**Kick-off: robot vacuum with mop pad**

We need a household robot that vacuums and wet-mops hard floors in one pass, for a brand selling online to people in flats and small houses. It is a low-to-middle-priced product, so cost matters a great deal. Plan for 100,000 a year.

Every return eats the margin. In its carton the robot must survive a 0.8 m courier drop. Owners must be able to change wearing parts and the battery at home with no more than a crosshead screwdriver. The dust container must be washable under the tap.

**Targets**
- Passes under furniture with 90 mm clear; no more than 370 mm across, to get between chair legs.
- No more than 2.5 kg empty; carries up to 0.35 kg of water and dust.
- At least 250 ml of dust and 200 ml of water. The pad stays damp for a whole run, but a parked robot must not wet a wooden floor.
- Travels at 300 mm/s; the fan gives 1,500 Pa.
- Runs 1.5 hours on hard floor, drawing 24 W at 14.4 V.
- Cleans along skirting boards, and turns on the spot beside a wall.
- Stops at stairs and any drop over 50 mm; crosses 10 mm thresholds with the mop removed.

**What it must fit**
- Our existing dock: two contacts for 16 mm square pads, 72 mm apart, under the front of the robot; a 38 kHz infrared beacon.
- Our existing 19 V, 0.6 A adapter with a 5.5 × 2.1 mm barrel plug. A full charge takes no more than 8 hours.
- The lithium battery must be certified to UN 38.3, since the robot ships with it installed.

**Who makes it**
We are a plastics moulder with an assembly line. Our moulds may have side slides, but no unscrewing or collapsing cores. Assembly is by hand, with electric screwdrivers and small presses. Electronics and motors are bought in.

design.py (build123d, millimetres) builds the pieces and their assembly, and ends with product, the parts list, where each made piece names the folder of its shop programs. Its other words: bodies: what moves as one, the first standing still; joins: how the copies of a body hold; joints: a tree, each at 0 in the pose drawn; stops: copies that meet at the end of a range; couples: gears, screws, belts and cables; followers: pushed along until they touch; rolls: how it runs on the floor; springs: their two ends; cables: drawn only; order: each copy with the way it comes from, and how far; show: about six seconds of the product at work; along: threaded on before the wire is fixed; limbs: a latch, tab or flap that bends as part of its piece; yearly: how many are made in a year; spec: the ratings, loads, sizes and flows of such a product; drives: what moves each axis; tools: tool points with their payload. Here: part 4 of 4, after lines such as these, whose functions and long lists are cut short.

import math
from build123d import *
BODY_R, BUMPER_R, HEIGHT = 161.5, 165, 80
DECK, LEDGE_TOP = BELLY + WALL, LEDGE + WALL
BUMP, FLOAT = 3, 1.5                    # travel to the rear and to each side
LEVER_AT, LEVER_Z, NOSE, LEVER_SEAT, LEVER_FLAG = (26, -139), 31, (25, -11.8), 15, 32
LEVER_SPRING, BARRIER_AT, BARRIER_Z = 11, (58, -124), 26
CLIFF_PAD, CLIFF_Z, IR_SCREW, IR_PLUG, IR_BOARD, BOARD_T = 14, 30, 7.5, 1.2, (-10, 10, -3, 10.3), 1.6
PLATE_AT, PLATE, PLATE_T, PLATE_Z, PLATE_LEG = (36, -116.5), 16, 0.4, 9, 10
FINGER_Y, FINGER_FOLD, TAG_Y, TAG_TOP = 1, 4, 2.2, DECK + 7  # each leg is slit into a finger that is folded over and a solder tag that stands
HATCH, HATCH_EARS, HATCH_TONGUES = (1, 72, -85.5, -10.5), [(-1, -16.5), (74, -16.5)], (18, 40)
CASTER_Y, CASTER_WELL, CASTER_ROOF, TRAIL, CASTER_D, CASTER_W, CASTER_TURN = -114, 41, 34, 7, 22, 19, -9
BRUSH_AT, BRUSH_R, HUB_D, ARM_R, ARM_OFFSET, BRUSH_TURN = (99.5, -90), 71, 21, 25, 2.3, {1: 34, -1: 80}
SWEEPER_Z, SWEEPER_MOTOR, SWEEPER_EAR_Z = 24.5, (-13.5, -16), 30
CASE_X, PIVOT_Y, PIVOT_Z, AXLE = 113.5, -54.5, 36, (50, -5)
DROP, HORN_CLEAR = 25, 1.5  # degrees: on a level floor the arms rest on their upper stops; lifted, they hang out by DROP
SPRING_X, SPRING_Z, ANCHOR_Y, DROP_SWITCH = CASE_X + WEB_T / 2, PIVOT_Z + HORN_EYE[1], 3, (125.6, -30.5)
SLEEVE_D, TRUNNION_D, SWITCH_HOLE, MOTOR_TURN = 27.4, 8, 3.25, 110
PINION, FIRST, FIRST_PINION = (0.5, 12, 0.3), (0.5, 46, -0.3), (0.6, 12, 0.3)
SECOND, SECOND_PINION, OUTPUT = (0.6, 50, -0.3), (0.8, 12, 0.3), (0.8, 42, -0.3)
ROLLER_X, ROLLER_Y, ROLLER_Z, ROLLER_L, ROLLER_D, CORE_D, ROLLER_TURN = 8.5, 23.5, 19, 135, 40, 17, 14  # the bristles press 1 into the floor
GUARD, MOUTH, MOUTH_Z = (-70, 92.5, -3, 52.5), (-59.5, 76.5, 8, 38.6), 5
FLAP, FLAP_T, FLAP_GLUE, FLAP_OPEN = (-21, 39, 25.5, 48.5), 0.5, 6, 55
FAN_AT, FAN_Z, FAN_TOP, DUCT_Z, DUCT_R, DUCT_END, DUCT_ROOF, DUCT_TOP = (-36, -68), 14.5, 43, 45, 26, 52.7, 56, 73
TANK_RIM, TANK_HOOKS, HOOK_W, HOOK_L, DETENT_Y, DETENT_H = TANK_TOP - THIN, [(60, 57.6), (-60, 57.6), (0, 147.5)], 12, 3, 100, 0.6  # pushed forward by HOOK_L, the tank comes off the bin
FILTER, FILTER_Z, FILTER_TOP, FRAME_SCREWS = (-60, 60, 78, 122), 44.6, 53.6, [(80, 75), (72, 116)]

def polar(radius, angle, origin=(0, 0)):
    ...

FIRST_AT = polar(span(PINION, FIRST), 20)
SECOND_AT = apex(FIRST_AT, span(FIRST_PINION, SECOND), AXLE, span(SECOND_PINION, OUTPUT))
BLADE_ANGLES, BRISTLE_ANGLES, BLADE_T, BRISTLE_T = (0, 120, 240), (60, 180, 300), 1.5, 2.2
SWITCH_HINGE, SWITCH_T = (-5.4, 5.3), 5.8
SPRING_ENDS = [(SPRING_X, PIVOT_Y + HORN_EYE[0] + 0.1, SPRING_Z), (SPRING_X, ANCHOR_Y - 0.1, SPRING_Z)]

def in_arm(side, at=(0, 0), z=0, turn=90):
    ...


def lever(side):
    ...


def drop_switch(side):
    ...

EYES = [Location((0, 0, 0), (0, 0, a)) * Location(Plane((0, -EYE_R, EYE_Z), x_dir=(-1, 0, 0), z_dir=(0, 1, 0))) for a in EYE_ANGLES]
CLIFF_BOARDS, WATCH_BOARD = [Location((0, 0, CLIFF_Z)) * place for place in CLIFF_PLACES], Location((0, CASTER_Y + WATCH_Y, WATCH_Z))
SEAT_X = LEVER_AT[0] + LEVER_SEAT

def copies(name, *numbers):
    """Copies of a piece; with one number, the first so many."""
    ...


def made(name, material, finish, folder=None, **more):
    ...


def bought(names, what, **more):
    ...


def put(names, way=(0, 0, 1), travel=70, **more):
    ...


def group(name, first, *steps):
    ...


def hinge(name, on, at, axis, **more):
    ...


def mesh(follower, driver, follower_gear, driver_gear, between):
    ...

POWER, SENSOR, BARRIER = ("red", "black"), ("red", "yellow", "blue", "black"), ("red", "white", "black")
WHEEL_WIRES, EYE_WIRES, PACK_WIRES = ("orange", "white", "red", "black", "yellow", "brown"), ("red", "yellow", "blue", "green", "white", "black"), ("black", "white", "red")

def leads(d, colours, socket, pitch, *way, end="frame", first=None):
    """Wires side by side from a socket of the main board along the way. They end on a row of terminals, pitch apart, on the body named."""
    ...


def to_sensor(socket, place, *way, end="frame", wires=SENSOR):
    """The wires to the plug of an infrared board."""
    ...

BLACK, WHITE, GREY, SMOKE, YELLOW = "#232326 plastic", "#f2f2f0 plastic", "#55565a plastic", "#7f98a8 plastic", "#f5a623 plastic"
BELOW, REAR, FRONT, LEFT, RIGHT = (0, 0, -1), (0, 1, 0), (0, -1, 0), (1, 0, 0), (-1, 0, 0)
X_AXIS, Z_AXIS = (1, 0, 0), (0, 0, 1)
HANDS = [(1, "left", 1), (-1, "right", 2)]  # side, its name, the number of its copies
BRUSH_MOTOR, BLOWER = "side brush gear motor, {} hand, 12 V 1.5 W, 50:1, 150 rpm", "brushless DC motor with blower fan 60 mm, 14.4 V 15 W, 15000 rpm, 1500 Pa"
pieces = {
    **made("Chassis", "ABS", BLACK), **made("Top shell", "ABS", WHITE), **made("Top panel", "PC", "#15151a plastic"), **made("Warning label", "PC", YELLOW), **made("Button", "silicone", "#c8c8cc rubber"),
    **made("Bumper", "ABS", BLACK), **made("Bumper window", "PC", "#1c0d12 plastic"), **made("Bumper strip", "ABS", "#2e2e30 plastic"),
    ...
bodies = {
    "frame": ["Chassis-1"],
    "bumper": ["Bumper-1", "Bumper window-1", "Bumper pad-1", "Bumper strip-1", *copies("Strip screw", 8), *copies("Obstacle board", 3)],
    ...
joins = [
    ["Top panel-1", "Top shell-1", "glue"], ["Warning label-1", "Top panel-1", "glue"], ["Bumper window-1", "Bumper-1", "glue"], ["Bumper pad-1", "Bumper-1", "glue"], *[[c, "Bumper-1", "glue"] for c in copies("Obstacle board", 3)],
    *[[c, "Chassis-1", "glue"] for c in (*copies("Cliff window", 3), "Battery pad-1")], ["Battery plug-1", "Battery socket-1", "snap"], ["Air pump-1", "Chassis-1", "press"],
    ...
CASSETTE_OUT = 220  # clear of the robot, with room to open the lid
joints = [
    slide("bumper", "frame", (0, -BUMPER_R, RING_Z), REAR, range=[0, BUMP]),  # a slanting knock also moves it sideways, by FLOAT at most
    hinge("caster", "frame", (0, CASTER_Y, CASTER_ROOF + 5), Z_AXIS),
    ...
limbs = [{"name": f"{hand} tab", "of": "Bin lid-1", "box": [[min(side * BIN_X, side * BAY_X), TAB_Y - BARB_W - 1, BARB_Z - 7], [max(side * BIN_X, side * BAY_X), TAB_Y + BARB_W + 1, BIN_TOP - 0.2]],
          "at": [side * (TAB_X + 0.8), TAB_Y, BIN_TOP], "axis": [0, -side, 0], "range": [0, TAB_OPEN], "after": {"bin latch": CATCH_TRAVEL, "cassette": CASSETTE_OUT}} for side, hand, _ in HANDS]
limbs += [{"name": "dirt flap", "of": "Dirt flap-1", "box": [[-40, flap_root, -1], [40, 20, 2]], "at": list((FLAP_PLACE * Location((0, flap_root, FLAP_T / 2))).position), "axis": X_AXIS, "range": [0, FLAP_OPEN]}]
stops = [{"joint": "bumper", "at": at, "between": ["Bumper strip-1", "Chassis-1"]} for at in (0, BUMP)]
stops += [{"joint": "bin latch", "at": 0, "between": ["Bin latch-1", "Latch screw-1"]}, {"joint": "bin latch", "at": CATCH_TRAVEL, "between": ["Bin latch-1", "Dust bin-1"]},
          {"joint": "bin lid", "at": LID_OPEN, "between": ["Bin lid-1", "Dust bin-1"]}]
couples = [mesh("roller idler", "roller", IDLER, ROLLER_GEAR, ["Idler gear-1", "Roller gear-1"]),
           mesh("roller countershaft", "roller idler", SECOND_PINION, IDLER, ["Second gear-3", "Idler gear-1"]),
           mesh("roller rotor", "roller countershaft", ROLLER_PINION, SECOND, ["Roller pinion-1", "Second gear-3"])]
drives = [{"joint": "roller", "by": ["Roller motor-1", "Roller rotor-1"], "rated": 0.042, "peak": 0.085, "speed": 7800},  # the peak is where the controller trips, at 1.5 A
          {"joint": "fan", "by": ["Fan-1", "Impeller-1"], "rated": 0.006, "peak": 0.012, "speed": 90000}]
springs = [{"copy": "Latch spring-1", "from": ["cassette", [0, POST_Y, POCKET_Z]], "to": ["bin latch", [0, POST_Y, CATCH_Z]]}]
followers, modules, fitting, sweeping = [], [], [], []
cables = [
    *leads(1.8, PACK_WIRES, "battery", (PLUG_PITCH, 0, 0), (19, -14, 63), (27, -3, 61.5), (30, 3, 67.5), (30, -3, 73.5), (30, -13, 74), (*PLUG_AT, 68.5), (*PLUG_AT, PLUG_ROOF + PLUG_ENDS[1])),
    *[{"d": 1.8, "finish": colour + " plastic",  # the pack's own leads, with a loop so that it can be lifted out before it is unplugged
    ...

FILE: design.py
for side, hand, n in HANDS:
    Hand, out, inward = hand.capitalize(), (side, 0, 0), (-side, 0, 0)
    case, cover, housing, hub, brush_core = (f"{Hand} {name}-1" for name in ("gear case", "gear cover", "wheel housing", "brush hub", "brush core"))
    pins, motor_screws = copies("Gear pin", 2 * n - 1, 2 * n), copies("Motor screw", 2 * n - 1, 2 * n)
    case_screws, own_tufts = (copies(name, 3 * n - 2, 3 * n - 1, 3 * n) for name in ("Case screw", "Tuft"))
    mirrored = lambda *points: [(side * x, y, z) for x, y, z in points]
    for name, material, finish in (("gear case", "ABS", BLACK), ("gear cover", "ABS", BLACK), ("wheel housing", "ABS", BLACK), ("brush hub", "TPU", YELLOW)):
        pieces |= made(f"{Hand} {name}", material, finish)
    pieces |= bought(f"{Hand} brush motor", BRUSH_MOTOR.format(hand), material="acetal", finish="#deded8 plastic", grams=42)
    pieces |= bought(f"{Hand} brush shaft", BRUSH_MOTOR.format(hand), material="acetal", finish=WHITE, grams=1.2)
    bodies |= {
        f"{hand} arm": [case, cover, f"Wheel motor-{n}", f"Axle bush-{n}", f"Cover bush-{n}", *pins, *motor_screws, *case_screws],
        f"{hand} wheel": [f"{name}-{n}" for name in ("Wheel hub", "Tyre", "Output gear", "Axle", "Axle screw")],
        f"{hand} second gear": [f"Second gear-{n}"], f"{hand} first gear": [f"First gear-{n}"], f"{hand} rotor": [f"Wheel rotor-{n}", f"Motor pinion-{n}"],
        f"{hand} brush": [hub, brush_core, f"{Hand} brush shaft-1", f"Brush screw-{n}", *own_tufts],
        f"{hand} lever": [f"Bumper lever-{n}"], f"{hand} drop switch": [f"Drop switch lever-{n}"]}
    joins += [*[[c, case, "press"] for c in (*pins, f"Axle bush-{n}")], [f"Cover bush-{n}", cover, "press"], [f"Motor pinion-{n}", f"Wheel rotor-{n}", "press"],
              [f"Output gear-{n}", f"Axle-{n}", "press"], [f"Tyre-{n}", f"Wheel hub-{n}", "overmould"], *[[hub, c, "overmould"] for c in (brush_core, *own_tufts)]]
    joints += [
        hinge(f"{hand} arm", "frame", in_arm(side).position, RIGHT, range=[0, DROP], holds_by="load", lifted=True),
        hinge(f"{hand} wheel", f"{hand} arm", in_arm(side, AXLE).position, X_AXIS), hinge(f"{hand} second gear", f"{hand} arm", in_arm(side, SECOND_AT, 8).position, X_AXIS),
        hinge(f"{hand} first gear", f"{hand} arm", in_arm(side, FIRST_AT, 8).position, X_AXIS), hinge(f"{hand} rotor", f"{hand} arm", in_arm(side).position, X_AXIS),
        hinge(f"{hand} brush", "frame", (side * BRUSH_AT[0], BRUSH_AT[1], SWEEPER_Z), (0, 0, -side)),
        hinge(f"{hand} lever", "frame", lever(side).position, (0, 0, side), range=[0, 9]),
        hinge(f"{hand} drop switch", "frame", (drop_switch(side) * Location((*SWITCH_HINGE, SWITCH_T / 2))).position, (0, 0, -side), range=[0, 10.5])]
    stops += [{"joint": f"{hand} arm", "at": at, "between": [case, housing]} for at in (0, DROP)]
    couples += [mesh(f"{hand} second gear", f"{hand} wheel", SECOND_PINION, OUTPUT, [f"Second gear-{n}", f"Output gear-{n}"]),
                mesh(f"{hand} first gear", f"{hand} second gear", FIRST_PINION, SECOND, [f"First gear-{n}", f"Second gear-{n}"]),
                mesh(f"{hand} rotor", f"{hand} first gear", PINION, FIRST, [f"Motor pinion-{n}", f"First gear-{n}"])]
    followers += [{"joint": f"{hand} lever", "between": [f"Bumper lever-{n}", "Bumper-1"], "toward": -1},
                  {"joint": f"{hand} drop switch", "between": [f"Drop switch lever-{n}", case], "toward": -1}]
    drives += [{"joint": f"{hand} wheel", "by": [f"Wheel motor-{n}", f"Wheel rotor-{n}"], "rated": 0.15, "peak": 0.45, "speed": 560},
               {"joint": f"{hand} brush", "by": [f"{Hand} brush motor-1", f"{Hand} brush shaft-1"], "rated": 0.03, "peak": 0.1, "speed": 900}]
    springs += [{"copy": f"Wheel spring-{n}", "from": [f"{hand} arm", mirrored(*SPRING_ENDS)[0]], "to": ["frame", mirrored(*SPRING_ENDS)[1]]},
                {"copy": f"Bumper spring-{n}", "from": [f"{hand} lever", [side * SEAT_X, LEVER_AT[1] + 2, LEVER_Z]], "to": ["frame", [side * SEAT_X, LEVER_AT[1] + 2 + LEVER_SPRING, LEVER_Z]]}]
    cables += [
        *leads(1, WHEEL_WIRES, f"{hand} wheel", (0, *polar(1.8 * side, MOTOR_TURN + 90)), *mirrored((66, -66, 72), (75, -66, 71), (79, -65, 63)),
               *[in_arm(side, polar(r, MOTOR_TURN), -35.6).position for r in (20, 12)], end=f"{hand} arm"),
        *leads(1.2, POWER, f"{hand} brush", (8, 0, 0), *mirrored((68, -83, 71), (80, -92, 64), (86, -98, 56), (86, -98, 49))),
        *leads(1, ("grey", "black"), f"{hand} drop", (10.16, 0, 0), *mirrored((69, -51, 71), (96, -8, 73), (113, 18, 73.5), (125, 8, 72.5), (125.6, -14, 69.5), (DROP_SWITCH[0], DROP_SWITCH[1] + 5, 68.9))),
        *to_sensor(f"{hand} cliff", CLIFF_BOARDS[n], *mirrored((69, -37, 71), (96, 8, 70), (115, 17, 69.5), (130, 0, 69.5), (139, -20, 62), (139.7, -34.7, 44))),
        *leads(0.8, BARRIER, f"{hand} barrier", (1.3, 0, 0), *mirrored((56, -98, 70), (55, -115, 62), (58, -131, 46), (58, -131, BARRIER_Z + 10))),
        *to_sensor(f"{hand} eye", EYES[1 + side], *mirrored((46, -99, 72), (53, -122, 72), (59, -137, 71), (74, -131, 70), (81, -108, 70), (93, -86, 70), (111, -80, 69), (120, -91, 66), (106, -96, 64), (92, -103, 62)),
                   (EYES[1 + side] * Location((0, IR_PLUG, 10))).position, end="bumper", wires=EYE_WIRES),
        *leads(1.3, ["red" if side > 0 else "black"], "contacts", (0, 0, 0), (-33, -99, 70), (-27 if side < 0 else -10, -112, 58),
               *mirrored(*[(PLATE_AT[0] - PLATE / 2, PLATE_AT[1] + TAG_Y + 1.4, z) for z in (44, TAG_TOP)]), first=n - 1.5)]
    modules += [
        group(f"{hand} cover", cover, put(f"Cover bush-{n}", inward, 20)),
        group(f"{hand} tyred wheel", f"Wheel hub-{n}", put(f"Tyre-{n}", out, 20)),  # the tyre is moulded on, not pushed on
        group(f"{hand} axle", f"Axle-{n}", put(f"Output gear-{n}", out, 20)),
        group(f"{hand} wheel module", case, put(f"Axle bush-{n}", inward, 30), put(pins, out, 30), put(f"Wheel motor-{n}, Wheel rotor-{n}", inward, 60), put(motor_screws, out, 30),
              put(f"Motor pinion-{n}", out, 30), put(f"First gear-{n}", out, 30), put(f"@{hand} axle", out, 40), put(f"Second gear-{n}", out, 30),
              put(f"@{hand} cover", out, 20), put(case_screws, out, 20), put(f"@{hand} tyred wheel", inward, 30), put(f"Axle screw-{n}", inward, 20)),
        group(f"{hand} side brush", brush_core, put(hub, BELOW, 20), put(own_tufts, BELOW, 20))]  # core and tufts lie in the hub's mould
    fitting += [put(f"Felt washer-{n}"), put(f"{Hand} brush motor, {Hand} brush shaft"), put(f"@{hand} wheel module"), put(housing), put(f"Drop switch-{n}, Drop switch lever-{n}", travel=20),
                put(f"Wheel spring-{n}", travel=20), put(f"Bumper lever-{n}"), put(f"Bumper spring-{n}"),
                {"put": [f"Light barrier-{n}"], "path": [[0, 0, 0.3], [0, 5, 0], [0, 0, 60]]}]
    sweeping += [put(f"@{hand} side brush", BELOW, 30)]

roller_way = lambda angle: (0, *polar(1, ROLLER_TURN + angle - 90))
order = [
    *modules,
    group("drive cover", "Roller gear cover-1", put("Cover bush-3", LEFT, 20)),
    group("drive axle", "Axle-3", put("Roller gear", RIGHT, 20)),
    group("drive case", "Roller gear case-1", put("Axle bush-3", LEFT, 30), put(copies("Gear pin", 5, 6), RIGHT, 30), put("@drive axle", RIGHT, 40),
          put("Roller coupling", LEFT, 20), put("Axle screw-3", LEFT, 20)),
    group("idle end", "Roller cap-1", put("Roller pin", RIGHT, 20)),
    *[group(f"cliff sensor {n}", f"Cliff board-{n}", put(f"Cliff emitter-{n}, Cliff receiver-{n}", BELOW, 10)) for n in (1, 2, 3)],
    group("roller unit", "Roller chamber-1", put("@drive case", RIGHT, 30), put(copies("Drive screw", 2), RIGHT, 30), put("Roller motor, Roller rotor", LEFT, 60),
          put(copies("Drive motor screw", 2), RIGHT, 30), put("Roller pinion", RIGHT, 30), put("Idler gear", RIGHT, 30), put("Second gear-3", RIGHT, 30),
          put("@drive cover", RIGHT, 20), put(copies("Drive case screw", 3), RIGHT, 20)),
    group("roller brush", "Roller core-1", *[put(copies("Roller blade", 2 * k + 1, 2 * k + 2), roller_way(a), 20) for k, a in enumerate(BLADE_ANGLES)],
          *[put(f"Bristle row-{k + 1}", roller_way(a), 20) for k, a in enumerate(BRISTLE_ANGLES)], put("Roller bush", LEFT, 20), put("@idle end", LEFT, 20)),
    group("caster fork", "Caster cup-1", put("Caster stem", travel=20)),
    group("caster wheel", "Caster core-1", put("Caster roller", (*polar(1, CASTER_TURN), 0), 25), put("Caster axle", (*polar(1, CASTER_TURN), 0), 30)),  # the tread is moulded on
    group("duct", "Duct floor-1", put("Duct hood", travel=30), put("Duct seal", REAR, 10)),
    group("top", "Top shell-1", put("Button", BELOW), put("Button board", BELOW), put(copies("Button screw", 2), BELOW)),
    group("front", "Bumper-1", put("Bumper window", FRONT, 40), put("Bumper pad", FRONT, 160), put(copies("Obstacle board", 3), travel=30)),
    group("mouth", "Guard-1", put("Scraper", BELOW, 15)),
    group("lid", "Bin lid-1", put("Filter frame", BELOW, 20), put(copies("Frame screw", 4), BELOW, 20), put("Lid gasket, Filter seal", BELOW, 20),
          put("Pleated filter", BELOW, 20), {"put": ["Mesh-1"], "turn": {"at": [0, FILTER[3], FILTER_Z], "axis": X_AXIS, "angle": 12}, "path": [[0, -2.2, -0.5], [0, 0, -20]]}),
    group("cloth", "Cloth backing-1", put("Cloth pile", BELOW, 10), put(copies("Hook tape", 3), travel=10)),
    group("mop", "Water tank-1", put("Tank lid", travel=20), put(copies("Slit valve", 3), BELOW, 10), put("Slit valve-4", FRONT, 10), put("Tank plug", travel=20), put("@cloth", BELOW, 10)),
    group("rear cassette", "Dust bin-1", {"put": ["Dirt flap-1"], "path": [[0, 5, 0], [0, 0, 40]]}, put("Latch spring"), put("Bin latch"), put("Latch screw"),
          put("@lid"), put("Hinge pin-1", LEFT, 30), put("Hinge pin-2", RIGHT, 30), {"put": ["@mop"], "path": [[0, -HOOK_L - 0.2, 0], [0, 0, -20]]}),
    {"put": ["Chassis-1"]}, put(copies("Charging plate", 2), BELOW, 20), put(copies("Cliff window", 3), BELOW, 20), put("Battery socket, Battery pad", BELOW, 65), put("Air pump"),
    put("@caster fork", BELOW, 50), put("Caster clip", (*polar(1, CASTER_TURN - 90), 0), 10),
    *[put(f"@cliff sensor {n}") for n in (1, 2, 3)], put("Caster board"), put(copies("Sensor screw", 4)), *fitting,
    put(copies("Brush motor screw", 6) + copies("Housing screw", 6) + copies("Lever screw", 2) + copies("Barrier screw", 2) + copies("Switch screw", 2)),
    put("@roller unit"), put(copies("Chamber screw", 4)), put("Fan mount"), put("Fan, Impeller"), put("Fan gasket"), put("@duct"), put(copies("Duct screw", 3)),
    put("Main board"), put(copies("Board screw", 4)), put("Power switch, Power rocker", LEFT, 30), put("Charging socket", LEFT, 30), put("Dirt seal, Air seal", REAR, 20),
    put("@rear cassette", REAR, 115), put("@top"), put("Top panel", travel=10), put("Warning label", travel=10),
    put(copies("Shell screw", 6), BELOW, aside={c: [0, CASSETTE_OUT, 0] for name in ("cassette", "bin lid", "bin latch") for c in bodies[name]}),  # with the cassette drawn out
    put("@front", FRONT, 170), put("Bumper strip", BELOW, 30), put(copies("Strip screw", 8), BELOW, 30),
    put("Battery plug", BELOW, 50), put("Battery", BELOW, 40), {"put": ["Battery hatch-1"], "turn": {"at": [0, HATCH[2], DECK], "axis": RIGHT, "angle": 12}, "path": [[0, 3.2, -0.7], [0, 0, -20]]},
    put("Hatch screw, Black hatch screw", BELOW, 20), put("@caster wheel", BELOW, 30), {"put": ["@roller brush"], "path": [[4.8, 0, 0], [0, 0, -45]]},
    {"put": ["@mouth"], "turn": {"at": [0, GUARD[3], DECK], "axis": X_AXIS, "angle": 18}, "path": [[0, -2.7, -0.9], [0, 0, -25]]},
    *sweeping, put(copies("Brush screw", 2), BELOW, 20)]

product = {
    "name": "Robot vacuum with mop pad", "yearly": 100000, "pieces": pieces, "bodies": bodies, "joins": joins, "joints": joints, "limbs": limbs, "stops": stops, "couples": couples,
    "followers": followers, "springs": springs, "drives": drives, "cables": cables, "order": order,
    "rolls": {"along": FRONT, "wheels": [["left wheel", "Tyre-1"], ["right wheel", "Tyre-2"], ["caster roller", "Caster roller-1"]]},
    "tools": [{"on": "Dust bin-1", "at": [0, 100, 30], "payload_kg": 0.35}],  # water and dust
    "show": [{"move": {"roll": 300, "left brush": 900, "right brush": 900, "roller": 2160, "fan": 3600}, "seconds": 3, "steady": True},
             {"move": {"bumper": BUMP}, "seconds": 0.4}, {"move": {"bumper": 0, "caster": 180}, "seconds": 0.5},
             {"move": {"roll": 0, "left brush": 1800, "right brush": 1800, "roller": 4320, "fan": 7200}, "seconds": 3, "steady": True}],
    "spec": {"size": [None, None, HEIGHT], "grams": 2200,
             "volts": 14.4, "watts": 24, "run_hours": 1.5,
             "flows": [{"of": "air", "bar": 0.015, "in": [ROLLER_X + 15, 10, 8], "out": [0, 100, 35], "open": {"dirt flap": FLAP_OPEN}, "bore": 6},  # from the mouth into the bin
                       {"of": "air", "bar": 0.015, "in": [0, 100, 64], "out": [*FAN_AT, 42.5], "bore": 6}]}}  # from the filter to the fan
